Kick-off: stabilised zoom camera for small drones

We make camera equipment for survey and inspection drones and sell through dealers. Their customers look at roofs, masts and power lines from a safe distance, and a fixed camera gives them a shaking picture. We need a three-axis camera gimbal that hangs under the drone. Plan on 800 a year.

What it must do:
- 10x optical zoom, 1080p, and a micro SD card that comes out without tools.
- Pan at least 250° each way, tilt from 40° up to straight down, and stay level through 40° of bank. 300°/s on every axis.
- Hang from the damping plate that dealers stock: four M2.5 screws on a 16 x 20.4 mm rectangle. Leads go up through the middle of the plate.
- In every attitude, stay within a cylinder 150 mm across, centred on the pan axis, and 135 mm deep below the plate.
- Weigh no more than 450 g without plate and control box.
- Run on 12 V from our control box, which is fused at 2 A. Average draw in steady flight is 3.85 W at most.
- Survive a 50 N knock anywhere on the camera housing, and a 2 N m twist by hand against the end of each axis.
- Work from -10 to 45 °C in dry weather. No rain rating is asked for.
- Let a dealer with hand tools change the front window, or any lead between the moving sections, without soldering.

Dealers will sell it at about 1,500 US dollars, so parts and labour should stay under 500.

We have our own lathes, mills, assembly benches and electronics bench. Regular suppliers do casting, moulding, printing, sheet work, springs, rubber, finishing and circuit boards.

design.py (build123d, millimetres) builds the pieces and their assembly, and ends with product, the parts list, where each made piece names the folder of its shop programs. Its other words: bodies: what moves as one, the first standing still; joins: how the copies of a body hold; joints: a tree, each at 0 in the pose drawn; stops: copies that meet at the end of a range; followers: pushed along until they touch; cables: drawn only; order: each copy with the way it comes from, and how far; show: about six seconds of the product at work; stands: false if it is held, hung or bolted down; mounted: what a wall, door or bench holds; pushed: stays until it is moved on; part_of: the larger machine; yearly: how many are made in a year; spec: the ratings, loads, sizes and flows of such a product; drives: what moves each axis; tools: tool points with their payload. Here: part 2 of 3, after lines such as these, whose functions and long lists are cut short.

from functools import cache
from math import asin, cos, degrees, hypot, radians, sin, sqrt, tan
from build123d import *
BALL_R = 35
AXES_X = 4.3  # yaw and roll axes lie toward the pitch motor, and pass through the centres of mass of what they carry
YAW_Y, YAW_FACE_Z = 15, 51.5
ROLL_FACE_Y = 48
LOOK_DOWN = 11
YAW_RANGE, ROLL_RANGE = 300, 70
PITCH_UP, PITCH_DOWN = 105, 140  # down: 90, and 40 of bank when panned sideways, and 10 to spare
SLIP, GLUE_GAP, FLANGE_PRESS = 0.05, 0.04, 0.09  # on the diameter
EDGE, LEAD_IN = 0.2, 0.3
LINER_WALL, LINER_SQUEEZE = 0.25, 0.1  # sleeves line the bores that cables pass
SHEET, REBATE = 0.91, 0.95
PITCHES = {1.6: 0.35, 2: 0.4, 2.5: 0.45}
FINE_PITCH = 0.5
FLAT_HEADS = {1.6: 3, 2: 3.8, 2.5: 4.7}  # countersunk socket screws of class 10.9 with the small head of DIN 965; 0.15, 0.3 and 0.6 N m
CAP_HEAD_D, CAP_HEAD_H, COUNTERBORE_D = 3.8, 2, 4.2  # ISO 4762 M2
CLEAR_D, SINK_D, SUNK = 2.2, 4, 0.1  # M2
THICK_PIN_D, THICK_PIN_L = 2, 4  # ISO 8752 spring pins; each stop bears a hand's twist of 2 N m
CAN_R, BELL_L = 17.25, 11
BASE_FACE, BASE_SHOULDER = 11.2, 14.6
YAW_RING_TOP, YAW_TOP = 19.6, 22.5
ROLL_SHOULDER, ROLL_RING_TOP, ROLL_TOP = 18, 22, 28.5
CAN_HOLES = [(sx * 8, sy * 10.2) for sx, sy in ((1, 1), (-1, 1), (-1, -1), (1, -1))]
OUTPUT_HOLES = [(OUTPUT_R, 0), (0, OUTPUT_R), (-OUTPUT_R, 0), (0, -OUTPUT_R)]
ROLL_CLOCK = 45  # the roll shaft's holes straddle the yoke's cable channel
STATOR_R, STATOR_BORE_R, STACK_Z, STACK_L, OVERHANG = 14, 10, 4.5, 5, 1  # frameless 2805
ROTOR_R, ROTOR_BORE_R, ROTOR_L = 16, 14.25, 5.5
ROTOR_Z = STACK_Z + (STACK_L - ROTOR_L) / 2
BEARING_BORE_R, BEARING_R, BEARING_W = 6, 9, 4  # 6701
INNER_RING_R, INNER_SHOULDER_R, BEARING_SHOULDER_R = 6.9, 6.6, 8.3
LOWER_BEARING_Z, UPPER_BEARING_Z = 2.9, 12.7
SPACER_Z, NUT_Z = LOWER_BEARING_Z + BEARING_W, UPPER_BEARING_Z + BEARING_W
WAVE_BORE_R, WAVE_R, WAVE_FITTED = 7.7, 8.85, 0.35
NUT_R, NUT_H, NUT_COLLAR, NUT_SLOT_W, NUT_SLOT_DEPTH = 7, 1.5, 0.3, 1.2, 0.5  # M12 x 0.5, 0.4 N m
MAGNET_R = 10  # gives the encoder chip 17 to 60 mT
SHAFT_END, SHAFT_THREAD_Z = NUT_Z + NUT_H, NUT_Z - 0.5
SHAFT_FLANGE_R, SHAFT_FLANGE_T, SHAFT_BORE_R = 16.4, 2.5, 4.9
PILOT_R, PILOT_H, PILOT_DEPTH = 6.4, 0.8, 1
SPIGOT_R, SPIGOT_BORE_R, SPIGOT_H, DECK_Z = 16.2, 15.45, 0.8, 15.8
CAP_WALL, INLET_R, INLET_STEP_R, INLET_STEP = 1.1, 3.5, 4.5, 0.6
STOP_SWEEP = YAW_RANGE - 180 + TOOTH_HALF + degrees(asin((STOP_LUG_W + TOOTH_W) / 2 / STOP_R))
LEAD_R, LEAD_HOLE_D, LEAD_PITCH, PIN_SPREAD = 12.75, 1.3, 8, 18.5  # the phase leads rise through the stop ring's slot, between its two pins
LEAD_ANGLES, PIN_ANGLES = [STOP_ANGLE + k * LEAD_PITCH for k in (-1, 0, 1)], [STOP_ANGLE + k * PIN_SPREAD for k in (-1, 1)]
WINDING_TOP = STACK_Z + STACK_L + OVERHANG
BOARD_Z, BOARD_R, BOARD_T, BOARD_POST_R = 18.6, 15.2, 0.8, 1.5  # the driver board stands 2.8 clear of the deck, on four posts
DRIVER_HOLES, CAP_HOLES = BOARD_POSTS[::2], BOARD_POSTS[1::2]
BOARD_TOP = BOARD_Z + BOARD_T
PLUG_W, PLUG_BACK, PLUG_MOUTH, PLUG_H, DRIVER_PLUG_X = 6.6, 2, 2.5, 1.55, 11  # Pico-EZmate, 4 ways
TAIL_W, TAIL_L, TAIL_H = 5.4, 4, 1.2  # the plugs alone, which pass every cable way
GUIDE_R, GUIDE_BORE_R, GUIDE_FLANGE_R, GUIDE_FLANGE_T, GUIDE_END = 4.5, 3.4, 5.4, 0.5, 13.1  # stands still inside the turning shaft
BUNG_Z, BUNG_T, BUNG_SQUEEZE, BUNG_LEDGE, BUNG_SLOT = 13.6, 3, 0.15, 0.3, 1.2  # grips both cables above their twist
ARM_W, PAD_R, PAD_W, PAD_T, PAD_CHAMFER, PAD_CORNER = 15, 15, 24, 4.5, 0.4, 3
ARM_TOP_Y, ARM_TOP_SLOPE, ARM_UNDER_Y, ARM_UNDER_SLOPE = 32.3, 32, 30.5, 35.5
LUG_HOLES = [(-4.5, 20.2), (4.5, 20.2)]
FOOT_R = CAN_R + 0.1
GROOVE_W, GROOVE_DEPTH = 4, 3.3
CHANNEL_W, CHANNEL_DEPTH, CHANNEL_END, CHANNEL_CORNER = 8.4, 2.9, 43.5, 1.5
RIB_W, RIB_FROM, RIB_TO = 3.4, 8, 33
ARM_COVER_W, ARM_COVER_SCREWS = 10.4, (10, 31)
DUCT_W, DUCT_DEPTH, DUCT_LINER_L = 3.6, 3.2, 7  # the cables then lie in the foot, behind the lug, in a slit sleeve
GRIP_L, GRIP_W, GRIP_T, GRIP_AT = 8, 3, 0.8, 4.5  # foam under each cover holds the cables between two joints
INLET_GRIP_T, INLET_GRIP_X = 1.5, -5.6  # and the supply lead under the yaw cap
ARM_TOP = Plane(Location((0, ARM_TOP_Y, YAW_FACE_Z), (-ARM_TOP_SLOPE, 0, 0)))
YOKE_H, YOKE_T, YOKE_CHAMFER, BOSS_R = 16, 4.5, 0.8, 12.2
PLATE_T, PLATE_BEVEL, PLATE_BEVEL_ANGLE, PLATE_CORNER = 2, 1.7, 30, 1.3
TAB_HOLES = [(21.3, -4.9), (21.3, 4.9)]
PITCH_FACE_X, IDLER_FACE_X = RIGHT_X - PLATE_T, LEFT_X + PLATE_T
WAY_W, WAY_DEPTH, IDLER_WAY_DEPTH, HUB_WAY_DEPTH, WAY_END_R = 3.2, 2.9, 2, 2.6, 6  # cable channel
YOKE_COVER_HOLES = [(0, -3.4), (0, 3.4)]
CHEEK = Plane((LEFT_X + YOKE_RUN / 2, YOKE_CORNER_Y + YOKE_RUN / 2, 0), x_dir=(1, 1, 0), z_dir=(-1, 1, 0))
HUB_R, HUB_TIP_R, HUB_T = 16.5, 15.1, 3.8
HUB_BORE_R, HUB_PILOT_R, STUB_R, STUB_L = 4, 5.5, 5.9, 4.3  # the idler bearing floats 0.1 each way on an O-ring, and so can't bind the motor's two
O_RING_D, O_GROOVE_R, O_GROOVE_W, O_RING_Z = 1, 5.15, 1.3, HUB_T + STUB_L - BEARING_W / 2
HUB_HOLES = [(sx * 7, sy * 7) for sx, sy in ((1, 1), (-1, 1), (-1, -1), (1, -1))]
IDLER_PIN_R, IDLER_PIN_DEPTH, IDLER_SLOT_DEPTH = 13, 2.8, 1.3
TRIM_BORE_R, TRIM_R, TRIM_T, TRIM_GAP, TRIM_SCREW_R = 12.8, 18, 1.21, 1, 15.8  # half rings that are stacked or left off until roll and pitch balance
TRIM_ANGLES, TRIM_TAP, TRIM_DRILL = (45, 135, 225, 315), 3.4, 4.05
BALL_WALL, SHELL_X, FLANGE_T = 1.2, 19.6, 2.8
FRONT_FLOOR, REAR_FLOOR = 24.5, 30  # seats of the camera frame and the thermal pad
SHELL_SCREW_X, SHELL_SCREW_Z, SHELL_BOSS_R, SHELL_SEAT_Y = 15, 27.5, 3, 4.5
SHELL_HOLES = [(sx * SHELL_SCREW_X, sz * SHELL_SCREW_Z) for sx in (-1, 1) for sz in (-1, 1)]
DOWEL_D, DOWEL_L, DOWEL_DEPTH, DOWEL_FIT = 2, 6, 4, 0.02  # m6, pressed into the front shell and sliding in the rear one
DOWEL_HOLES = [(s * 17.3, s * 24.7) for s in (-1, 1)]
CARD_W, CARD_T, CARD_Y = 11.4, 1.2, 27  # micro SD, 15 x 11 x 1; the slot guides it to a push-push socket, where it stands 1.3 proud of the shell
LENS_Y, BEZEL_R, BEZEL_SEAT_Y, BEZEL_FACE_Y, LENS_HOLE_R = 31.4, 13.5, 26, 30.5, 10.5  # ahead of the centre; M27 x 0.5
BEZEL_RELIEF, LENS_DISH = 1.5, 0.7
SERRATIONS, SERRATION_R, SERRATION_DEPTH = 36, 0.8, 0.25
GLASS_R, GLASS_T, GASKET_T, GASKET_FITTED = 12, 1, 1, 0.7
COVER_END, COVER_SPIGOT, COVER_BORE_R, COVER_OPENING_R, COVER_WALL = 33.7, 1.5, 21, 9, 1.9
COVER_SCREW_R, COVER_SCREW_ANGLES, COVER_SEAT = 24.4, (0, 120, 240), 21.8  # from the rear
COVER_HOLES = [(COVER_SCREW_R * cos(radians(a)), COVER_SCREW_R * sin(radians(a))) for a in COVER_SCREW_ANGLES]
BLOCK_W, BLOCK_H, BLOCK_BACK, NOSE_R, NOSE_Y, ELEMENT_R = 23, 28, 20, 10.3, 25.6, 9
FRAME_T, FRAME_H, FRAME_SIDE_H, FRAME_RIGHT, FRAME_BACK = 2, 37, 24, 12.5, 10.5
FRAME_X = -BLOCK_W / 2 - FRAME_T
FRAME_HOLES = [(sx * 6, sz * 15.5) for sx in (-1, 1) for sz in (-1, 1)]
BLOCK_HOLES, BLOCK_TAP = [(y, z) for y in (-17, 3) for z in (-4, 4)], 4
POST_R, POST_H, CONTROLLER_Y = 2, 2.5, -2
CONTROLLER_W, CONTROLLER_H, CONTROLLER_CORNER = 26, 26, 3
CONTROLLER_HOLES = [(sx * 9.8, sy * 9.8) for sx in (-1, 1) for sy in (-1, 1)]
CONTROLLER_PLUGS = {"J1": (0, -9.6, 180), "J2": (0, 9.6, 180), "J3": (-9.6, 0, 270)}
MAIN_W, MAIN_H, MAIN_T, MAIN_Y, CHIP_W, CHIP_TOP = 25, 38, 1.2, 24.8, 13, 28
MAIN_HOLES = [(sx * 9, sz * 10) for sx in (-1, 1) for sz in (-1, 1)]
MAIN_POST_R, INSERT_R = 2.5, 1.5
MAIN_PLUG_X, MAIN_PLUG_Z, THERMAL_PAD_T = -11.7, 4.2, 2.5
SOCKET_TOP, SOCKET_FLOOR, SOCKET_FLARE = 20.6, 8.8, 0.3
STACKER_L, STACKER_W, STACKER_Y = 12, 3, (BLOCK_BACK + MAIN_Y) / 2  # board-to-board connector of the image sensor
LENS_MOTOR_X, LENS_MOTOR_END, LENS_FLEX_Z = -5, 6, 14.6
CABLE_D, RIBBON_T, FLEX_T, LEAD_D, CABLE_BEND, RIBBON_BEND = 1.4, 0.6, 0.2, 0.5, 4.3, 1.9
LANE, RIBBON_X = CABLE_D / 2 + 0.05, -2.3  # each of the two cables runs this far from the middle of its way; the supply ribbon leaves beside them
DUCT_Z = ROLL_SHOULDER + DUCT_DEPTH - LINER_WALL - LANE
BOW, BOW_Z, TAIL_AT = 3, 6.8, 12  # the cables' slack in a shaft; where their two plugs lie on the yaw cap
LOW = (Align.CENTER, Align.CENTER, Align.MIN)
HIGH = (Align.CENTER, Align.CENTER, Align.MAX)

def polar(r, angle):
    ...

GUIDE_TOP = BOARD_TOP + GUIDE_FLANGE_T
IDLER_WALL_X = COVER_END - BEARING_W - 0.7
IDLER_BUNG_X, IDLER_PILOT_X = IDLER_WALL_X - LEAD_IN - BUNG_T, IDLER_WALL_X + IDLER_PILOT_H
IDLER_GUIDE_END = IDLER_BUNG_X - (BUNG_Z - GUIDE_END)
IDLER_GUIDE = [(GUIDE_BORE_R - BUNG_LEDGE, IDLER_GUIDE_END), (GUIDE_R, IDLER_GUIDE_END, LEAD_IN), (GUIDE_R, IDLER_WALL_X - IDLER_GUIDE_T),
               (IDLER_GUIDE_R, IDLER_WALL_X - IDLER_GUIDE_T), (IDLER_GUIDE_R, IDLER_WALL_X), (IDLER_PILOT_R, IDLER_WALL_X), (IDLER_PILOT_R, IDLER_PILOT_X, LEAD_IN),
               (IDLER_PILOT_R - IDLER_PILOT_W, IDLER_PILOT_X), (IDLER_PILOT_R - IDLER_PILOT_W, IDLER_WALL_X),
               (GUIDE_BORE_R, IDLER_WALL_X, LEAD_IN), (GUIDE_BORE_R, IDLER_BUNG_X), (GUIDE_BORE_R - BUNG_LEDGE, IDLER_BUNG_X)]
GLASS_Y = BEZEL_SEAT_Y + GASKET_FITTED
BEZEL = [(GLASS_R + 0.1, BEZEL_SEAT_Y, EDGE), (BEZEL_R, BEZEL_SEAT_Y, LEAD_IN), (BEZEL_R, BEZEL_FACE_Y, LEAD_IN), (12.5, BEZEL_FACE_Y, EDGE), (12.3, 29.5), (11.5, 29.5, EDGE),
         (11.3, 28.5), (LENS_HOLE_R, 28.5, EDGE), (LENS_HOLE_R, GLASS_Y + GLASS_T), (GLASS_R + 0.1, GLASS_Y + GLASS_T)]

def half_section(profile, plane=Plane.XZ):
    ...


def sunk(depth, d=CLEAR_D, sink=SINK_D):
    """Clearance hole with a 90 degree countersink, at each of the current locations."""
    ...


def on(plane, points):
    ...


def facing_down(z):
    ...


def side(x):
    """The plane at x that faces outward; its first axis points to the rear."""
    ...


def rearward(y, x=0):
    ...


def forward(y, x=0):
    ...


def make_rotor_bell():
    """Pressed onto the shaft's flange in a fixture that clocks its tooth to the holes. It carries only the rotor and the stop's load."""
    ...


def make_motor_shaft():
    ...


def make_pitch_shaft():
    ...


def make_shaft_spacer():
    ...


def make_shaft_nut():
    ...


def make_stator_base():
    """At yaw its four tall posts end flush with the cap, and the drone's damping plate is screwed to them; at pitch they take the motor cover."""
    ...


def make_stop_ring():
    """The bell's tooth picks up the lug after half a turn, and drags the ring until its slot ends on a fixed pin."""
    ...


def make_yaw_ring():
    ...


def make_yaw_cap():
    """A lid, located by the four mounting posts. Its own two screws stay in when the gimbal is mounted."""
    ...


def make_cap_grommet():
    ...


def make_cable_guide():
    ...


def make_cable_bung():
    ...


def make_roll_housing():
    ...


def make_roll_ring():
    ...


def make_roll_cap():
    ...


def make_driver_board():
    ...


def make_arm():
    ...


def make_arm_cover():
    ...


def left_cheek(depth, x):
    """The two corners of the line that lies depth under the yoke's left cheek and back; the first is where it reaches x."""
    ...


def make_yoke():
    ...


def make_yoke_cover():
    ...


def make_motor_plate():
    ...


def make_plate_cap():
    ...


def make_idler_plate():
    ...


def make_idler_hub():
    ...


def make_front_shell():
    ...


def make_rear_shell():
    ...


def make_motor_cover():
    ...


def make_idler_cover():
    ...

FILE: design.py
def make_idler_guide():
    """Bonded into the idler cover with an elastic adhesive. Its bung is pushed in through the bearing, and keeps the pitch joint's twist and pull off the plugs in the ball."""
    with BuildPart() as guide:
        revolve(half_section(IDLER_GUIDE), Axis.Z)
    return guide.part


def make_trim_weight():
    with BuildPart() as weight:
        with BuildSketch():
            Circle(TRIM_R)
            Circle(TRIM_BORE_R, mode=Mode.SUBTRACT)
            split(bisect_by=Plane.XZ.offset(-TRIM_GAP / 2), keep=Keep.BOTTOM)
            with Locations(*[polar(TRIM_SCREW_R, a) for a in TRIM_ANGLES[:2]]):
                Circle(CLEAR_D / 2, mode=Mode.SUBTRACT)
        extrude(amount=TRIM_T)
    return weight.part


def make_lens_bezel():
    """Turned home onto its seat by its serrated rim."""
    with BuildPart() as bezel:
        revolve(half_section(BEZEL), Axis.Z)
        with Locations((0, 0, BEZEL_FACE_Y + SERRATION_R - SERRATION_DEPTH)):
            with PolarLocations(BEZEL_R, SERRATIONS):
                Cylinder(SERRATION_R, 4, rotation=(0, 90, 0), mode=Mode.SUBTRACT)
    return bezel.part


def make_window_gasket():
    with BuildPart() as gasket:  # beds the window; the ball is not sealed
        Cylinder(GLASS_R, GASKET_T, align=LOW)
        Hole(LENS_HOLE_R)
    return gasket.part


def make_camera_frame():
    posts = [(CONTROLLER_Y + y, z) for y, z in CONTROLLER_HOLES]
    with BuildPart() as frame:
        with BuildSketch(forward(-FRONT_FLOOR)):
            rim = [(FRAME_X, FRAME_SIDE_H / 2), (-8, FRAME_H / 2), (8, FRAME_H / 2), (FRAME_RIGHT, FRAME_SIDE_H / 2)]
            Polygon(*rim[::-1], *[(x, -z) for x, z in rim], align=None)
            Circle(NOSE_R + SLIP, mode=Mode.SUBTRACT)
        extrude(amount=-FRAME_T)
        with Locations((FRAME_X, -FRONT_FLOOR, 0)):
            Box(FRAME_T, FRONT_FLOOR + FRAME_BACK, FRAME_SIDE_H, align=(Align.MIN, Align.MIN, Align.CENTER))
        with on(side(FRAME_X), posts):
            Cylinder(POST_R, POST_H, align=LOW)
            Hole(1, POST_H)
        with on(side(FRAME_X), BLOCK_HOLES):
            sunk(FRAME_T)
        with on(rearward(FRAME_T - FRONT_FLOOR), FRAME_HOLES):
            sunk(FRAME_T)
    return frame.part


def make_controller_board():
    with BuildPart() as board:
        with BuildSketch():
            RectangleRounded(CONTROLLER_W, CONTROLLER_H, CONTROLLER_CORNER)
            with Locations(*CONTROLLER_HOLES):
                Circle(CLEAR_D / 2, mode=Mode.SUBTRACT)
        extrude(amount=BOARD_T)
    return board.part


# ================================================================ bought parts
def make_sleeve(inner, outer, height, cut=0.0):
    with BuildPart() as sleeve:
        revolve(half_section([(inner, 0, cut), (outer, 0, cut), (outer, height, cut), (inner, height, cut)]), Axis.Z)
    return sleeve.part


def make_liner(hole, length):
    outer = (hole + LINER_SQUEEZE) / 2
    return make_sleeve(outer - LINER_WALL, outer, length)


def make_duct_liner():
    with BuildPart() as sleeve:  # wrapped round both cables, and held by a dab of silicone adhesive
        with BuildSketch():
            SlotCenterToCenter(2 * LANE, 2 * (LANE + LINER_WALL))
            SlotCenterToCenter(2 * LANE, 2 * LANE, mode=Mode.SUBTRACT)
        extrude(amount=DUCT_LINER_L)
        revolve(sleeve.faces().sort_by(Axis.Z)[-1], Axis((0, -CABLE_BEND, DUCT_LINER_L), (1, 0, 0)), 90 - ARM_TOP_SLOPE)  # round the knee
    return sleeve.part


def make_stator():
    with BuildPart() as stator:
        with BuildSketch():
            Circle(STATOR_R)
            Circle(STATOR_R - 0.6, mode=Mode.SUBTRACT)
            with PolarLocations(STATOR_R, 12, 15):
                Rectangle(3, 1.4, mode=Mode.SUBTRACT)
            with PolarLocations((STATOR_R + STATOR_BORE_R) / 2, 12):
                Rectangle(3.2, 1.8)
            Circle(STATOR_BORE_R + 0.9)
            Circle(STATOR_BORE_R, mode=Mode.SUBTRACT)
        extrude(amount=STACK_L)
        with Locations((0, 0, STACK_L / 2)):
            with PolarLocations((STATOR_R + STATOR_BORE_R) / 2, 12):
                Box(2, 5, STACK_L + 2 * OVERHANG)
    return stator.part


def make_rotor():
    with BuildPart() as rotor:
        with BuildSketch():
            Circle(ROTOR_R)
            Circle(ROTOR_BORE_R, mode=Mode.SUBTRACT)
            with PolarLocations(ROTOR_BORE_R, 14):
                Rectangle(2, 1.4, mode=Mode.SUBTRACT)
        extrude(amount=ROTOR_L)
        chamfer(rotor.edges().filter_by(GeomType.CIRCLE).group_by(SortBy.RADIUS)[-1], LEAD_IN)
    return rotor.part


def make_flat_screw(d, length):
    head = FLAT_HEADS[d]
    with BuildPart() as screw:
        revolve(half_section([(0, -length), (d / 2, -length, EDGE), (d / 2, (d - head) / 2), (head / 2, 0), (0, 0)]), Axis.Z)
        with BuildSketch():
            RegularPolygon(0.32 * d, 6, major_radius=False)
        extrude(amount=-0.4 * d, mode=Mode.SUBTRACT)
    return screw.part


def make_cap_screw(length):
    with BuildPart() as screw:
        revolve(half_section([(0, -length), (1, -length, EDGE), (1, 0), (CAP_HEAD_D / 2, 0), (CAP_HEAD_D / 2, CAP_HEAD_H, EDGE), (0, CAP_HEAD_H)]), Axis.Z)
        with BuildSketch(Plane.XY.offset(CAP_HEAD_H)):
            RegularPolygon(0.75, 6, major_radius=False)
        extrude(amount=-1.1, mode=Mode.SUBTRACT)
    return screw.part


def make_pan_screw(d, length):
    with BuildPart() as screw:
        revolve(half_section([(0, -length), (d / 2, -length, EDGE), (d / 2, 0), (d, 0), (d, 0.35 * d), (0.6 * d, 0.8 * d), (0, 0.8 * d)]), Axis.Z)
        with Locations((0, 0, 0.8 * d)):
            Box(d, 0.25 * d, 0.45 * d, align=HIGH, mode=Mode.SUBTRACT)
            Box(0.25 * d, d, 0.45 * d, align=HIGH, mode=Mode.SUBTRACT)
    return screw.part


def make_dowel():
    with BuildPart() as dowel:
        Cylinder(DOWEL_D / 2, DOWEL_L, align=LOW)
        chamfer(dowel.edges().filter_by(GeomType.CIRCLE), EDGE)
    return dowel.part


def make_o_ring():
    with BuildPart() as ring:
        Torus((O_GROOVE_R + BEARING_BORE_R) / 2, O_RING_D / 2)
    return ring.part


def make_spring_pin(d, length):
    with BuildPart() as pin:
        Cylinder(d / 2, length, align=LOW)
        chamfer(pin.edges().filter_by(GeomType.CIRCLE), 0.15)
        Hole(0.3 * d)
    return pin.part


def make_cable_grip(thickness):
    with BuildPart() as grip:
        Box(GRIP_L, GRIP_W, thickness, align=HIGH)
    return grip.part


def make_plug():
    """The wires leave toward -y."""
    with BuildPart() as plug:
        with Locations((0, -PLUG_MOUTH)):
            Box(PLUG_W, PLUG_MOUTH + PLUG_BACK, PLUG_H, align=(Align.CENTER, Align.MIN, Align.MIN))
        with Locations((0, PLUG_BACK, PLUG_H)):
            with GridLocations(1.2, 0, 4, 1):
                Box(0.5, 3, 0.6, mode=Mode.SUBTRACT)
    return plug.part


def make_tail_plug(ways):
    """The wires leave toward -y."""
    with BuildPart() as plug:
        Box(TAIL_W, TAIL_L, TAIL_H, align=(Align.CENTER, Align.MIN, Align.MIN))
        with Locations((0, TAIL_L, TAIL_H)):
            with GridLocations((TAIL_W - 0.6) / ways, 0, ways, 1):
                Box(2 / ways, TAIL_L, 0.3, mode=Mode.SUBTRACT)
    return plug.part


def make_glass():
    with BuildPart() as glass:
        Cylinder(GLASS_R, GLASS_T, align=LOW)
    return glass.part


def make_zoom_block():
    front = FRAME_T - FRONT_FLOOR
    with BuildPart() as block:
        with BuildSketch(rearward(front)):
            RectangleRounded(BLOCK_W, BLOCK_H - 2, 5)
        extrude(amount=BLOCK_BACK - front)
        with on(rearward(BLOCK_BACK), [(0, 0)]):  # sensor plate
            Box(BLOCK_W, BLOCK_H, 4, align=HIGH)
        with on(forward(LENS_MOTOR_END), [(LENS_MOTOR_X, BLOCK_H / 2 - 2), (LENS_MOTOR_X, 2 - BLOCK_H / 2)]):  # zoom and focus motors
            Cylinder(3, 12, align=LOW)
        with Locations(forward(front)):
            Cylinder(NOSE_R, NOSE_Y + front, align=LOW)
        with Locations(forward(-NOSE_Y)):
            Hole(ELEMENT_R, 2.5)
        with on(rearward(BLOCK_BACK), MAIN_HOLES):
            Cylinder(MAIN_POST_R, MAIN_Y - BLOCK_BACK, align=LOW)
        with Locations(rearward(BLOCK_BACK)):  # header of the image sensor
            Box(STACKER_L, STACKER_W, STACKER_Y - BLOCK_BACK, align=LOW)
        with on(rearward(MAIN_Y), MAIN_HOLES):
            Hole(INSERT_R, BLOCK_TAP)
        with on(side(-BLOCK_W / 2), BLOCK_HOLES):
            Hole(INSERT_R, BLOCK_TAP)
    return block.part


def make_front_element():
    with BuildPart() as element:
        revolve(half_section([(0, NOSE_Y - 2.5), (ELEMENT_R, NOSE_Y - 2.5), (ELEMENT_R, NOSE_Y - 1.5), (0, NOSE_Y + 0.5, 0, 21.25)]), Axis.Z)
    return element.part


def make_camera_board():
    with BuildPart() as board:
        with BuildSketch(rearward(MAIN_Y)):
            RectangleRounded(MAIN_W, MAIN_H, 3)
            with Locations(*MAIN_HOLES):
                Circle(CLEAR_D / 2, mode=Mode.SUBTRACT)
        extrude(amount=MAIN_T)
        with on(rearward(MAIN_Y + MAIN_T), [(0, 0)]):  # processor under its shield
            Box(CHIP_W, CHIP_W, CHIP_TOP - MAIN_Y - MAIN_T, align=LOW)
        with on(rearward(MAIN_Y + MAIN_T), [(0, SOCKET_TOP)]):  # card socket
            Box(CARD_W + 2, SOCKET_TOP - SOCKET_FLOOR + 0.6, 2, align=(Align.CENTER, Align.MAX, Align.MIN))
        with Locations((0, CARD_Y, SOCKET_TOP)):
            Box(CARD_W, 1, SOCKET_TOP - SOCKET_FLOOR, align=HIGH, mode=Mode.SUBTRACT)
        with BuildSketch(Plane.XY.offset(SOCKET_TOP)):  # its flared mouth
            with Locations((0, CARD_Y)):
                Rectangle(CARD_W + 2 * SOCKET_FLARE, 1 + 2 * SOCKET_FLARE)
        extrude(amount=-2 * SOCKET_FLARE, taper=30, mode=Mode.SUBTRACT)
        with on(rearward(MAIN_Y + MAIN_T, MAIN_PLUG_X), [(0, z) for z in (-MAIN_PLUG_Z, MAIN_PLUG_Z)]):  # power and video sockets, with their plugs
            Box(PLUG_BACK + PLUG_MOUTH, PLUG_W, PLUG_H, align=(Align.MAX, Align.CENTER, Align.MIN))
        with Locations(forward(MAIN_Y)):  # socket of the image sensor
            Box(STACKER_L, STACKER_W, MAIN_Y - STACKER_Y, align=LOW)
        with on(forward(MAIN_Y), [(LENS_MOTOR_X, z) for z in (-LENS_FLEX_Z, LENS_FLEX_Z)]):  # sockets of the lens motors' ribbons
            Box(5, 2, 2, align=LOW)
    return board.part


def make_thermal_pad():
    with BuildPart() as pad:
        Box(CHIP_W - 1, CHIP_W - 1, THERMAL_PAD_T, align=LOW)
    return pad.part


# ================================================================ where things stand
CENTRE = Pos(0, 0, BALL_R)
BALL = CENTRE * Rot(LOOK_DOWN, 0, 0)
ARM = CENTRE * Pos(AXES_X, 0, 0)
YAW = ARM * Pos(0, YAW_Y, YAW_FACE_Z)
ROLL = ARM * rearward(ROLL_FACE_Y).location
INWARD = Plane((PITCH_FACE_X, 0, 0), x_dir=(0, -1, 0), z_dir=(-1, 0, 0)).location
PITCH = BALL * INWARD
STATORS = [YAW, ROLL, PITCH]
BELLS = [YAW, ROLL * Rot(0, 0, ROLL_CLOCK), CENTRE * INWARD]
RIGHT_PLATE, LEFT_PLATE = CENTRE * side(PITCH_FACE_X).location, CENTRE * side(IDLER_FACE_X).location
HUB = LEFT_PLATE * Rot(180, 0, 0)
RIGHT_COVER, LEFT_COVER = (BALL * side(x).location * Pos(0, 0, -SHELL_X) for x in (SHELL_X, -SHELL_X))
LENS = BALL * forward(0).location
CONTROLLER = BALL * Plane((FRAME_X - POST_H, CONTROLLER_Y, 0), x_dir=(0, -1, 0), z_dir=(-1, 0, 0)).location
DRIVER_PLUGS = {"J1": (-DRIVER_PLUG_X, 0, 90), "J2": (DRIVER_PLUG_X, 0, 270)}
TRIMS = [LEFT_COVER * Rot(0, 0, a) * Pos(0, 0, IDLER_WALL_X - TRIM_T) for a in (90, 270)]


def at(frame, points, z=0.0):
    return [frame * Pos(x, y, z) for x, y in points]


if __name__ == "__main__":
    bell, shaft, spacer, nut, base, driver = make_rotor_bell(), make_motor_shaft(), make_shaft_spacer(), make_shaft_nut(), make_stator_base(), make_driver_board()
    stator, rotor, plug, guide, bung, grip = make_stator(), make_rotor(), make_plug(), make_cable_guide(), make_cable_bung(), make_cable_grip(GRIP_T)
    thick_pin, dowel, weight = make_spring_pin(THICK_PIN_D, THICK_PIN_L), make_dowel(), make_trim_weight()
    inner = make_sleeve(BEARING_BORE_R, INNER_RING_R, BEARING_W, 0.15)
    outer = make_sleeve(INNER_RING_R + 0.1, BEARING_R, BEARING_W, 0.15)
    washer = make_sleeve(WAVE_BORE_R, WAVE_R, WAVE_FITTED)
    magnet = make_sleeve(NUT_R, MAGNET_R, NUT_H - NUT_COLLAR)
    insert = make_sleeve(1, INSERT_R, BLOCK_TAP)
    lead_sleeve, shaft_liner = make_liner(LEAD_HOLE_D, BOARD_Z - WINDING_TOP - 2 * EDGE), make_liner(2 * SHAFT_BORE_R, GUIDE_END + PILOT_H)
    flat4, flat5, large6, large8 = make_flat_screw(2, 4), make_flat_screw(2, 5), make_flat_screw(2.5, 6), make_flat_screw(2.5, 8)
    small3, small4, small6, small12 = (make_flat_screw(1.6, length) for length in (3, 4, 6, 12))
    cap5, cap8, pan4, small_pan4 = make_cap_screw(5), make_cap_screw(8), make_pan_screw(2, 4), make_pan_screw(1.6, 4)
    seats = [m * Pos(0, 0, z) for m in STATORS for z in (LOWER_BEARING_Z, UPPER_BEARING_Z)] + [LEFT_COVER * Pos(0, 0, COVER_END - BEARING_W)]
    assembly = Compound(children=[
        YAW * make_yaw_cap(),  # Yaw cap-1
        YAW * make_yaw_ring(),  # Yaw ring-1
        YAW * Pos(0, 0, YAW_TOP - INLET_STEP) * make_cap_grommet(),  # Cap grommet-1
        YAW * Pos(INLET_GRIP_X, 0, YAW_TOP - CAP_WALL) * Rot(0, 0, 90) * make_cable_grip(INLET_GRIP_T),  # Inlet grip-1
        YAW * Pos(-TAIL_AT, 0, YAW_TOP) * Rot(0, 0, 90) * make_tail_plug(4),  # Supply plug-1
        YAW * Pos(-LANE, TAIL_AT, YAW_TOP) * make_tail_plug(15),  # Video plug-1
        *[m * base for m in (YAW, PITCH)],  # Stator base

        YAW * Pos(0, 0, BELL_L + 0.05) * make_stop_ring(),  # Stop ring-1
        ROLL * make_roll_housing(),  # Roll housing-1
        ROLL * make_roll_ring(),  # Roll ring-1
        ROLL * make_roll_cap(),  # Roll cap-1
        *[m * bell for m in BELLS],  # Rotor bell
        *[m * shaft for m in BELLS[:2]],  # Motor shaft
        BELLS[2] * make_pitch_shaft(),  # Pitch shaft-1
        *[m * Pos(0, 0, -PILOT_H) * shaft_liner for m in BELLS[:2]],  # Shaft liner
        *[m * Pos(0, 0, ROTOR_Z) * rotor for m in BELLS],  # Motor rotor
        *[m * Pos(0, 0, STACK_Z) * stator for m in STATORS],  # Motor stator
        *[m * Pos(*polar(LEAD_R, a), WINDING_TOP + EDGE) * lead_sleeve for m in STATORS for a in LEAD_ANGLES],  # Lead sleeve
        *[m * Pos(0, 0, SPACER_Z) * washer for m in STATORS],  # Wave washer
        *[m * spacer for m in BELLS],  # Shaft spacer
        *[m * Pos(0, 0, NUT_Z) * nut for m in BELLS],  # Shaft nut
        *[m * Pos(0, 0, NUT_Z + NUT_COLLAR) * magnet for m in BELLS],  # Encoder magnet
        *[place * inner for place in seats],  # Bearing inner ring
        *[place * outer for place in seats],  # Bearing outer ring
        HUB * Pos(-IDLER_PIN_R, 0, HUB_T - IDLER_PIN_DEPTH) * thick_pin,  # Thick stop pin-1
        *[YAW * Pos(*polar(LEAD_R, a), BASE_FACE) * thick_pin for a in PIN_ANGLES],  # Thick stop pin
        *[m * Pos(0, 0, BOARD_Z) * driver for m in STATORS],  # Driver board
        *[m * Pos(x, y, BOARD_TOP) * Rot(0, 0, a) * plug for m in STATORS for x, y, a in DRIVER_PLUGS.values()],  # Harness plug
        *[CONTROLLER * Pos(x, y, BOARD_T) * Rot(0, 0, a) * plug for x, y, a in CONTROLLER_PLUGS.values()],  # Harness plug
        *[place * small_pan4 for m in STATORS for place in at(m, DRIVER_HOLES, BOARD_TOP)],  # Driver screw
        *[m * guide for m in (YAW, ROLL)],  # Cable guide
        *[m * Pos(0, 0, BUNG_Z) * Rot(0, 0, a) * bung for m, a in ((YAW, 0), (ROLL, 90))],  # Cable bung
        *[place * small6 for place in at(YAW, CAP_HOLES, YAW_TOP)],  # Can screw
        *[place * small12 for place in at(ROLL, CAP_HOLES, ROLL_TOP)],  # Long can screw
        *[place * large6 for place in at(PITCH, CAN_HOLES, YAW_TOP + COVER_WALL - SUNK)],  # Base screw
        ARM * make_arm(),  # Arm-1
        ARM * Pos(0, ROLL_FACE_Y + DUCT_Z, FOOT_R) * make_duct_liner(),  # Duct liner-1
        ARM * ARM_TOP.location * Pos(0, GRIP_AT, -REBATE) * grip,  # Cable grip-1
        CENTRE * CHEEK.location * Pos(0, 0, -REBATE) * grip,  # Cable grip-2
        ARM * ARM_TOP.offset(-REBATE).location * make_arm_cover(),  # Arm cover-1
        *[place * small3 for place in at(ARM * ARM_TOP.location, [(0, s) for s in ARM_COVER_SCREWS], SHEET - REBATE)],  # Arm cover screw
        *[place * cap5 for place in at(YAW * Rot(180, 0, 0), OUTPUT_HOLES[::2], PAD_T - CAP_HEAD_H)],  # Pad screw
        *[place * large8 for place in at(ROLL, LUG_HOLES, ROLL_RING_TOP - SUNK)],  # Lug screw
        CENTRE * make_yoke(),  # Yoke-1
        CENTRE * make_yoke_cover(),  # Yoke cover-1
        *[place * small4 for place in at(CENTRE * CHEEK.location, YOKE_COVER_HOLES, SHEET - REBATE)],  # Yoke cover screw
        *[place * cap5 for place in at(BELLS[1] * Rot(180, 0, 0), OUTPUT_HOLES, YOKE_T - CAP_HEAD_H)],  # Yoke screw
        RIGHT_PLATE * make_motor_plate(),  # Motor plate-1
        RIGHT_PLATE * Pos(0, 0, PLATE_T - SHEET) * make_plate_cap(),  # Plate cap-1
        LEFT_PLATE * make_idler_plate(),  # Idler plate-1
        HUB * make_idler_hub(),  # Idler hub-1
        HUB * Pos(0, 0, HUB_WAY_DEPTH) * make_liner(2 * HUB_BORE_R, HUB_T + STUB_L - HUB_WAY_DEPTH),  # Hub liner-1
        HUB * Pos(0, 0, O_RING_Z) * make_o_ring(),  # Idler O-ring-1
        *[place * flat4 for place in at(RIGHT_PLATE, CAN_HOLES, PLATE_T - SUNK)],  # Motor screw
        *[place * flat5 for place in at(RIGHT_PLATE, TAB_HOLES, PLATE_T - SUNK) + at(LEFT_PLATE, HUB_HOLES + TAB_HOLES, PLATE_T - SUNK)],  # Plate screw
        BALL * make_front_shell(),  # Front shell-1
        BALL * make_rear_shell(),  # Rear shell-1
        *[place * cap8 for place in at(BALL * rearward(SHELL_SEAT_Y).location, SHELL_HOLES)],  # Shell screw
        *[place * dowel for place in at(BALL * rearward(0).location, DOWEL_HOLES, -DOWEL_DEPTH + 0.5)],  # Shell dowel
        RIGHT_COVER * make_motor_cover(),  # Motor cover-1
        LEFT_COVER * make_idler_cover(),  # Idler cover-1
        LEFT_COVER * make_idler_guide(),  # Idler guide-1
        LEFT_COVER * Pos(0, 0, IDLER_BUNG_X) * Rot(0, 0, 90) * bung,  # Cable bung-3
        *[place * cap5 for cover in (RIGHT_COVER, LEFT_COVER) for place in at(cover, COVER_HOLES, COVER_SEAT)],  # Cover screw
        *[place * weight for place in TRIMS],  # Trim weight
        *[place * pan4 for place in at(LEFT_COVER * facing_down(IDLER_WALL_X).location, [polar(TRIM_SCREW_R, a) for a in TRIM_ANGLES], TRIM_T)],  # Trim screw
        LENS * make_lens_bezel(),  # Lens bezel-1
        LENS * Pos(0, 0, GLASS_Y) * make_glass(),  # Window-1
        LENS * Pos(0, 0, BEZEL_SEAT_Y) * make_window_gasket(),  # Window gasket-1
        BALL * make_camera_frame(),  # Camera frame-1
        *[place * flat5 for place in at(BALL * rearward(FRAME_T - FRONT_FLOOR).location, FRAME_HOLES, -SUNK) + at(BALL * side(FRAME_X).location, BLOCK_HOLES, -SUNK)],  # Frame screw
        BALL * make_zoom_block(),  # Zoom block-1
        LENS * make_front_element(),  # Zoom lens-1
        *[place * insert for place in at(BALL * side(-BLOCK_W / 2).location, BLOCK_HOLES, -BLOCK_TAP) + at(BALL * rearward(MAIN_Y).location, MAIN_HOLES, -BLOCK_TAP)],  # Block insert
        BALL * make_camera_board(),  # Camera board-1
        BALL * rearward(CHIP_TOP).location * make_thermal_pad(),  # Thermal pad-1
        CONTROLLER * make_controller_board(),  # Controller board-1
        *[place * pan4 for place in at(BALL * rearward(MAIN_Y + MAIN_T).location, MAIN_HOLES) + at(CONTROLLER, CONTROLLER_HOLES, BOARD_T)],  # Board screw
    ])


# ================================================================ the product
def point(frame, x=0.0, y=0.0, z=0.0):
    return [round(v, 3) for v in (frame * Pos(x, y, z)).position]


def way(frame, x=0.0, y=0.0, z=0.0):
    return [round(v, 4) for v in ((frame * Pos(x, y, z)).position - frame.position).normalized()]


def copies(name, first, last):
    return [f"{name}-{k}" for k in range(first, last + 1)]


def thread(male, d, start, end, pitch=None):
    return {"male": male, "d": d, "pitch": pitch or PITCHES[d], "from": list(start), "to": list(end)}


def made(name, material="aluminium 6061-T6", finish="#26282b anodised aluminium", **more):
    return {name: {"folder": name.lower().replace(" ", "_"), "material": material, "finish": finish, **more}}


def bought(name, what, material, finish, grams, **more):
    return {name: {"bought": what, "material": material, "finish": finish, "grams": grams, **more}}


def flat_screw(name, d, length):
    return bought(name, f"countersunk socket screw M{d}x{length} 10.9, head {FLAT_HEADS[d]}", "steel", "blackened steel", round(0.007 * d * d * length, 2),
                  threads=[thread(True, d, (0, 0, (d - FLAT_HEADS[d]) / 2), (0, 0, -length))])


def liner(name, hole, material, grams):
    return bought(name, f"{material} sleeving {hole + LINER_SQUEEZE:.1f} x {LINER_WALL}, cut to length", material, "white plastic" if material == "PTFE" else "white rubber", grams)


def put(names, frame=None, z=1, travel=30):
    step = {"put": [names] if isinstance(names, str) else names}
    return {**step, "from": way(frame, z=z), "travel": travel} if frame else step


def bearing(k):
    return [f"Bearing inner ring-{k}", f"Bearing outer ring-{k}"]


def shaft_of(k):
    return f"Motor shaft-{k}" if k < 3 else "Pitch shaft-1"


def motor_steps(k, name, base):
    """Builds motor k aside, up to its driver board. Nothing is set by feel, and with the nut off the rotor draws out again."""
    m, hollow = STATORS[k - 1], name != "pitch"
    return [put(base), put(copies("Lead sleeve", 3 * k - 2, 3 * k), m),
            *([put(copies("Thick stop pin", 2, 3), m, -1), put("Stop ring-1", m, -1)] if name == "yaw" else []),
            put(f"Motor stator-{k}", m, -1), put(f"Wave washer-{k}", m, -1), put(bearing(2 * k - 1), m, -1),
            {"group": f"{name} rotor", "steps": [put(f"Rotor bell-{k}"), put(f"Motor rotor-{k}", m, -1), put(shaft_of(k), m, -1), *[put(f"Shaft liner-{k}", m, -1)] * hollow]},
            put(f"@{name} rotor", m, -1), put(f"Shaft spacer-{k}", m), put(bearing(2 * k), m),
            {"group": f"{name} nut", "steps": [put(f"Shaft nut-{k}"), put(f"Encoder magnet-{k}", m)]}, put(f"@{name} nut", m),
            {"group": f"{name} driver", "steps": [put(f"Driver board-{k}"), put(copies("Harness plug", 2 * k - 1, 2 * k), m), *[put(f"Cable guide-{k}", m)] * hollow]},
            put(f"@{name} driver", m), put(copies("Driver screw", 2 * k - 1, 2 * k), m)]


def cover_steps(link, k, frame):
    name = f"{link.lower()} cover"
    return [{"group": name, "steps": [put(f"{link} cover-1"), put(f"Cable grip-{k}", frame, -1)]}, put(f"@{name}", frame), put(copies(f"{link} cover screw", 1, 2), frame)]


def rotor_copies(k):
    return [shaft_of(k), *[f"{name}-{k}" for name in ("Rotor bell", "Motor rotor", "Shaft spacer", "Shaft nut", "Encoder magnet")], *copies("Bearing inner ring", 2 * k - 1, 2 * k)]


def stator_copies(k):
    return [f"Motor stator-{k}", f"Wave washer-{k}", f"Driver board-{k}", *copies("Lead sleeve", 3 * k - 2, 3 * k),
            *[copy for name in ("Harness plug", "Bearing outer ring", "Driver screw") for copy in copies(name, 2 * k - 1, 2 * k)]]


def motor_joins(k, base):
    return [[shaft_of(k), f"Rotor bell-{k}", "press"], [f"Motor rotor-{k}", f"Rotor bell-{k}", "glue"], [f"Motor stator-{k}", base, "glue"],
            [f"Encoder magnet-{k}", f"Shaft nut-{k}", "glue"], [f"Bearing outer ring-{2 * k}", base, "glue"],
            *[[sleeve, base, "press"] for sleeve in copies("Lead sleeve", 3 * k - 2, 3 * k)], *[[plug, f"Driver board-{k}", "solder"] for plug in copies("Harness plug", 2 * k - 1, 2 * k)]]


def bore_joins(k):
    return [[f"Shaft liner-{k}", f"Motor shaft-{k}", "press"], [f"Cable guide-{k}", f"Driver board-{k}", "glue"], [f"Cable bung-{k}", f"Cable guide-{k}", "press"]]


MOTOR = "frameless outer-rotor gimbal motor 2805, bore 20, 12 slots, 14 poles, 12 V 0.5 A, 16 ohm, 0.07 Nm/A"
BEARING = "ball bearing 6701ZZ 12 x 18 x 4, light oil, static rating 530 N"
CAMERA = "10x zoom camera block 4.9-49 mm, 1/3 inch CMOS, 1080p, with brass M2 inserts"
SHAFT_THREAD = [thread(True, 2 * BEARING_BORE_R, (0, 0, SHAFT_END), (0, 0, SHAFT_THREAD_Z), FINE_PITCH)]
WIRE_Z, OVER_Z = BOARD_TOP + PLUG_H / 2, YAW_TOP - CAP_WALL - CABLE_D / 2  # cables leave a plug, and pass between the guide's flange and the cap
MOUTH_X = DRIVER_PLUG_X - PLUG_MOUTH
UP, DOWN, EAST, WEST, NORTH, SOUTH = (0, 0, 1), (0, 0, -1), (1, 0, 0), (-1, 0, 0), (0, 1, 0), (0, -1, 0)
INTO_DRIVER = (-MOUTH_X, 0, WIRE_Z), WEST


def run(body, frame, *stations):
    return [[body, point(frame, *place), way(frame, *heading)] for place, heading in stations]


def into_shaft(body, frame, x, y):
    """From a driver board's outgoing plug, over the guide's mouth and down through the bung."""
    return run(body, frame, ((MOUTH_X, 0, WIRE_Z), WEST), ((x + CABLE_BEND, y, OVER_Z), WEST), ((x, y, OVER_Z - CABLE_BEND), DOWN), ((x, y, BUNG_Z), DOWN))


def down_the_arm(s):
    """From the bow in the yaw shaft through pad, lane, knee and foot into the roll ring; s is the side."""
    x, floor, lane, depth = s * LANE, 0.9 - GROOVE_DEPTH, s * (RIB_W / 2 + 1), 0.9 - CHANNEL_DEPTH
    slope, lead = radians(ARM_TOP_SLOPE), CABLE_BEND * tan(radians(90 - ARM_TOP_SLOPE) / 2)
    knee = (ROLL_FACE_Y + DUCT_Z - ARM_TOP_Y - depth * sin(slope)) / cos(slope)
    knee_z = YAW_FACE_Z - knee * sin(slope) + depth * cos(slope)
    return (run("arm", YAW, ((x, -BOW, BOW_Z), DOWN), ((x, -BOW, floor + CABLE_BEND), DOWN), ((x, CABLE_BEND - BOW, floor), NORTH), ((x, 15, floor), NORTH))
            + run("arm", ARM * ARM_TOP.location, ((x, 2.7, depth), NORTH), ((lane, RIB_FROM + 2, depth), NORTH), ((lane, RIB_TO - 1, depth), NORTH), ((x, knee - lead, depth), NORTH))
            + run("arm", ROLL, ((-x, knee_z - lead, DUCT_Z), SOUTH), ((-x, SPIGOT_BORE_R, DUCT_Z), SOUTH)))


def round_the_yoke(s):
    """From the bow in the roll shaft through the yoke's channel, the idler's stub and the bung into the ball; s is the side."""
    z, depth, x = s * LANE, WAY_DEPTH - 0.8, IDLER_FACE_X + 0.9
    (x1, y1), (x2, y2) = left_cheek(depth, x)
    cheek, lead = (-1, -1, 0), CABLE_BEND * tan(radians(45 / 2))
    return (run("yoke", CENTRE, ((AXES_X + BOW, ROLL_FACE_Y + BOW_Z, z), SOUTH), ((AXES_X + BOW, y2 + CABLE_BEND, z), SOUTH), ((AXES_X + BOW - CABLE_BEND, y2, z), WEST),
                ((x2 + lead, y2, z), WEST), ((x2 - lead / sqrt(2), y2 - lead / sqrt(2), z), cheek), ((x1 + lead / sqrt(2), y1 + lead / sqrt(2), z), cheek),
                ((x, y1 - lead, z), SOUTH), ((x, CABLE_BEND, z), SOUTH), ((x + CABLE_BEND, 0, z), EAST))
            + run("ball", BALL, ((-IDLER_BUNG_X - BUNG_T, 0, z), EAST), ((-IDLER_GUIDE_END, 0, z), EAST)))


def into_camera(z):
    """Round the main board's left edge to a socket on its back."""
    y = MAIN_Y + MAIN_T + PLUG_H / 2
    return run("ball", BALL, ((MAIN_PLUG_X - CABLE_BEND, y - CABLE_BEND - 2, z), NORTH), ((MAIN_PLUG_X - CABLE_BEND, y - CABLE_BEND, z), NORTH), ((MAIN_PLUG_X, y, z), EAST))


def cable(through, d=CABLE_D, finish="black rubber"):
    return {"d": d, "finish": finish, "through": through}


PLUG_X = FRAME_X - POST_H - BOARD_T - PLUG_H / 2
PLUG_FAR, PLUG_NEAR = CONTROLLER_PLUGS["J2"][1] + PLUG_MOUTH, CONTROLLER_PLUGS["J1"][1] + PLUG_MOUTH
LOOP_X, LOOP_Z = PITCH_FACE_X - WIRE_Z - 2 * CABLE_BEND, PLUG_FAR + CABLE_BEND  # the pitch lead's loop lets the motor cover stand off while it is plugged
RIBBON_Z, ARCH_Y, ARCH_Z = WIRE_Z + RIBBON_BEND, -0.5, GUIDE_TOP + 0.2

product = {
    "name": "Three-axis zoom camera gimbal",
    "yearly": 800,
    "pieces": {
        **made("Yaw cap"), **made("Yaw ring"), **made("Stator base"), **made("Roll housing"), **made("Roll ring"), **made("Roll cap"), **made("Rotor bell"),
        **made("Arm", "aluminium 7075-T6"), **made("Yoke"), **made("Motor plate"), **made("Idler plate"), **made("Idler hub"),
        **made("Rear shell"), **made("Motor cover"), **made("Idler cover"), **made("Camera frame"),
        **made("Front shell", threads=[thread(False, 2 * BEZEL_R, (0, LENS_DISH - LENS_Y, 0), (0, -BEZEL_SEAT_Y - BEZEL_RELIEF, 0), FINE_PITCH)]),
        **made("Lens bezel", threads=[thread(True, 2 * BEZEL_R, (0, 0, BEZEL_SEAT_Y), (0, 0, BEZEL_FACE_Y), FINE_PITCH)]),
        **made("Arm cover", "aluminium 5052-H32"), **made("Yoke cover", "aluminium 5052-H32"), **made("Plate cap", "aluminium 5052-H32"),
        **made("Motor shaft", "aluminium 7075-T6", threads=SHAFT_THREAD), **made("Pitch shaft", "aluminium 7075-T6", threads=SHAFT_THREAD),
        **made("Shaft spacer", finish="aluminium"),
        **made("Shaft nut", "brass C360", "brass", threads=[thread(False, 2 * BEARING_BORE_R, (0, 0, 0), (0, 0, NUT_H), FINE_PITCH)]),
        **made("Trim weight", "brass C260", "brass"), **made("Cable guide", "PA6", "#e8e4d8 plastic"), **made("Idler guide", "PA6", "#e8e4d8 plastic"),
        **made("Cable bung", "rubber EPDM", "black rubber"), **made("Cap grommet", "rubber EPDM", "black rubber"),
        **made("Stop ring", "phosphor bronze", "bronze"),
        **made("Window gasket", "foam", "black foam"),
        **made("Driver board", "FR4", "green"), **made("Controller board", "FR4", "green"),
        **bought("Motor stator", MOTOR, "steel", "copper", 10), **bought("Motor rotor", MOTOR, "steel", "nickel", 6.3),
        **bought("Bearing inner ring", BEARING, "steel", "steel", 1.1), **bought("Bearing outer ring", BEARING, "steel", "steel", 2),
        **bought("Wave washer", "wave spring washer 15.4 x 17.7 x 0.15, 0.9 high when free, 15 N at 0.35", "spring steel", "steel", 0.07),
        **bought("Encoder magnet", "ring magnet 20 x 14 x 1.2, NdFeB N42SH, magnetised across its diameter", "NdFeB", "nickel", 1.4),
        **bought("Thick stop pin", "spring pin ISO 8752 2 x 4", "spring steel", "steel", 0.06),
        **bought("Cable grip", "self-adhesive urethane foam tape 8 x 0.8, cut to length", "foam", "black foam", 0.01),
        **bought("Inlet grip", "self-adhesive urethane foam tape 8 x 1.5, cut to length", "foam", "black foam", 0.01),
        **liner("Shaft liner", 2 * SHAFT_BORE_R, "PTFE", 0.23), **liner("Hub liner", 2 * HUB_BORE_R, "PTFE", 0.07), **liner("Lead sleeve", LEAD_HOLE_D, "silicone", 0.01),
        **bought("Duct liner", "slit silicone sleeving 3 x 0.25, cut to length", "silicone", "white rubber", 0.02),
        **bought("Harness plug", "Molex Pico-EZmate 4-way connector, header with keyed plug, 2 A", "PA6-GF30", "#e8e4d8 plastic", 0.1),
        **bought("Supply plug", "Molex Pico-EZmate 4-way keyed plug, on its ready-made lead, 2 A", "PA6-GF30", "black plastic", 0.05),
        **bought("Video plug", "Hirose DF36 15-way keyed micro-coax plug, on its ready-made lead", "PPS-GF40", "black plastic", 0.05),
        **flat_screw("Can screw", 1.6, 6), **flat_screw("Long can screw", 1.6, 12), **flat_screw("Base screw", 2.5, 6),
        **flat_screw("Motor screw", 2, 4),  # ends inside the pitch shaft's flange, clear of the windings
        **flat_screw("Plate screw", 2, 5), **flat_screw("Frame screw", 2, 5), **flat_screw("Lug screw", 2.5, 8),
        **flat_screw("Arm cover screw", 1.6, 3), **flat_screw("Yoke cover screw", 1.6, 4),
        **{name: {"bought": "ISO4762 M2x5", "finish": "blackened steel"} for name in ("Pad screw", "Yoke screw", "Cover screw")},
        "Shell screw": {"bought": "ISO4762 M2x8", "finish": "blackened steel"}, "Board screw": {"bought": "ISO7045 M2x4"},
        "Driver screw": {"bought": "ISO7045 M1.6x4"}, "Trim screw": {"bought": "ISO7045 M2x4"},
        "Shell dowel": {"bought": "ISO2338 2x6"}, "Idler O-ring": {"bought": "ORING 10x1"},
        **bought("Window", "coated glass window 24 x 1", "glass", "clear", 1.1),
        **bought("Zoom block", CAMERA, "PC", "black plastic", 32), **bought("Zoom lens", CAMERA, "glass", "clear", 1.3),
        **bought("Block insert", CAMERA, "brass", "brass", 0.13, threads=[thread(False, 2, (0, 0, BLOCK_TAP), (0, 0, 0))]),
        **bought("Camera board", "main board of the zoom camera, with lens motor drivers, push-push micro SD socket and HDMI output, 12 V 2 W", "FR4", "green", 8),
        **bought("Thermal pad", "self-adhesive acrylic thermal pad 12 x 12 x 2.5", "rubber", "#8fa3b8 rubber", 0.8),  # a filled acrylic elastomer
    },
    "bodies": {
        "base": ["Yaw cap-1", "Yaw ring-1", "Cap grommet-1", "Inlet grip-1", "Supply plug-1", "Video plug-1", "Stator base-1", "Cable guide-1", "Cable bung-1",
                 *copies("Thick stop pin", 2, 3), *stator_copies(1), *copies("Can screw", 1, 2)],
        "stop ring": ["Stop ring-1"],
        "arm": ["Arm-1", "Arm cover-1", "Duct liner-1", "Cable grip-1", "Roll housing-1", "Roll ring-1", "Roll cap-1", "Shaft liner-1", "Cable guide-2", "Cable bung-2",
                *rotor_copies(1), *stator_copies(2), *copies("Long can screw", 1, 2), *copies("Arm cover screw", 1, 2), *copies("Pad screw", 1, 2), *copies("Lug screw", 1, 2)],
        "yoke": ["Yoke-1", "Yoke cover-1", "Cable grip-2", "Motor plate-1", "Plate cap-1", "Idler plate-1", "Idler hub-1", "Hub liner-1", "Idler O-ring-1", "Shaft liner-2", "Thick stop pin-1",
                 "Bearing inner ring-7", *rotor_copies(2), *rotor_copies(3), *copies("Yoke cover screw", 1, 2), *copies("Yoke screw", 1, 4),
                 *copies("Motor screw", 1, 4), *copies("Plate screw", 1, 8)],
        "ball": ["Front shell-1", "Rear shell-1", "Motor cover-1", "Idler cover-1", "Stator base-2", "Bearing outer ring-7", "Lens bezel-1", "Window-1", "Window gasket-1",
                 "Camera frame-1", "Zoom block-1", "Zoom lens-1", "Camera board-1", "Thermal pad-1", "Controller board-1", "Idler guide-1", "Cable bung-3", *stator_copies(3),
                 *copies("Base screw", 1, 4), *copies("Harness plug", 7, 9), *copies("Shell screw", 1, 4), *copies("Shell dowel", 1, 2), *copies("Cover screw", 1, 6),
                 *copies("Frame screw", 1, 8), *copies("Board screw", 1, 8), *copies("Block insert", 1, 8), *copies("Trim weight", 1, len(TRIMS)), *copies("Trim screw", 1, 4)],
    },
    "joins": [
        *motor_joins(1, "Stator base-1"), *motor_joins(2, "Roll housing-1"), *motor_joins(3, "Stator base-2"), *bore_joins(1), *bore_joins(2),
        ["Thick stop pin-1", "Idler hub-1", "press"], *[[pin, "Stator base-1", "press"] for pin in copies("Thick stop pin", 2, 3)],
        ["Bearing outer ring-7", "Idler cover-1", "glue"], ["Hub liner-1", "Idler hub-1", "press"], *[[dowel, "Front shell-1", "press"] for dowel in copies("Shell dowel", 1, 2)],
        ["Idler guide-1", "Idler cover-1", "glue"], ["Cable bung-3", "Idler guide-1", "press"],
        ["Cap grommet-1", "Yaw cap-1", "glue"], ["Inlet grip-1", "Yaw cap-1", "glue"], ["Plate cap-1", "Motor plate-1", "glue"],
        ["Duct liner-1", "Arm-1", "glue"], ["Cable grip-1", "Arm cover-1", "glue"], ["Cable grip-2", "Yoke cover-1", "glue"],
        ["Window-1", "Lens bezel-1", "glue"], ["Thermal pad-1", "Camera board-1", "glue"], *[[plug, "Controller board-1", "solder"] for plug in copies("Harness plug", 7, 9)],
    ],
    "joints": [
        {"name": "yaw", "type": "hinge", "on": "base", "moves": "arm", "at": point(YAW, z=UPPER_BEARING_Z), "axis": [0, 0, 1], "range": [-YAW_RANGE, YAW_RANGE]},
        {"name": "stop ring", "type": "hinge", "on": "base", "moves": "stop ring", "at": point(YAW, z=BASE_FACE + 0.4), "axis": [0, 0, 1], "range": [-STOP_SWEEP, STOP_SWEEP]},
        {"name": "roll", "type": "hinge", "on": "arm", "moves": "yoke", "at": point(ROLL, z=UPPER_BEARING_Z), "axis": [0, 1, 0], "range": [-ROLL_RANGE, ROLL_RANGE]},
        {"name": "pitch", "type": "hinge", "on": "yoke", "moves": "ball", "at": point(CENTRE), "axis": [1, 0, 0], "range": [-PITCH_UP - LOOK_DOWN, PITCH_DOWN - LOOK_DOWN]},
    ],
    "followers": [{"joint": "stop ring", "between": ["Stop ring-1", "Rotor bell-1"], "pushed": True}],
    "stops": [*[{"joint": "stop ring", "at": a, "between": ["Stop ring-1", f"Thick stop pin-{k}"]} for a, k in ((-STOP_SWEEP, 3), (STOP_SWEEP, 2))],  # and with it yaw
              *[{"joint": "roll", "at": a, "between": ["Rotor bell-2", "Roll housing-1"]} for a in (-ROLL_RANGE, ROLL_RANGE)],
              *[{"joint": "pitch", "at": a - LOOK_DOWN, "between": ["Thick stop pin-1", "Idler cover-1"]} for a in (-PITCH_UP, PITCH_DOWN)]],
    "drives": [{"joint": joint, "by": [f"Motor stator-{k}", f"Motor rotor-{k}"], "rated": 0.025, "peak": 0.035, "speed": 300, "brake": False}
               for k, joint in enumerate(("yaw", "roll", "pitch"), 1)],
    "tools": [{"on": "Zoom block-1", "at": point(LENS, z=NOSE_Y), "payload_kg": 0}],
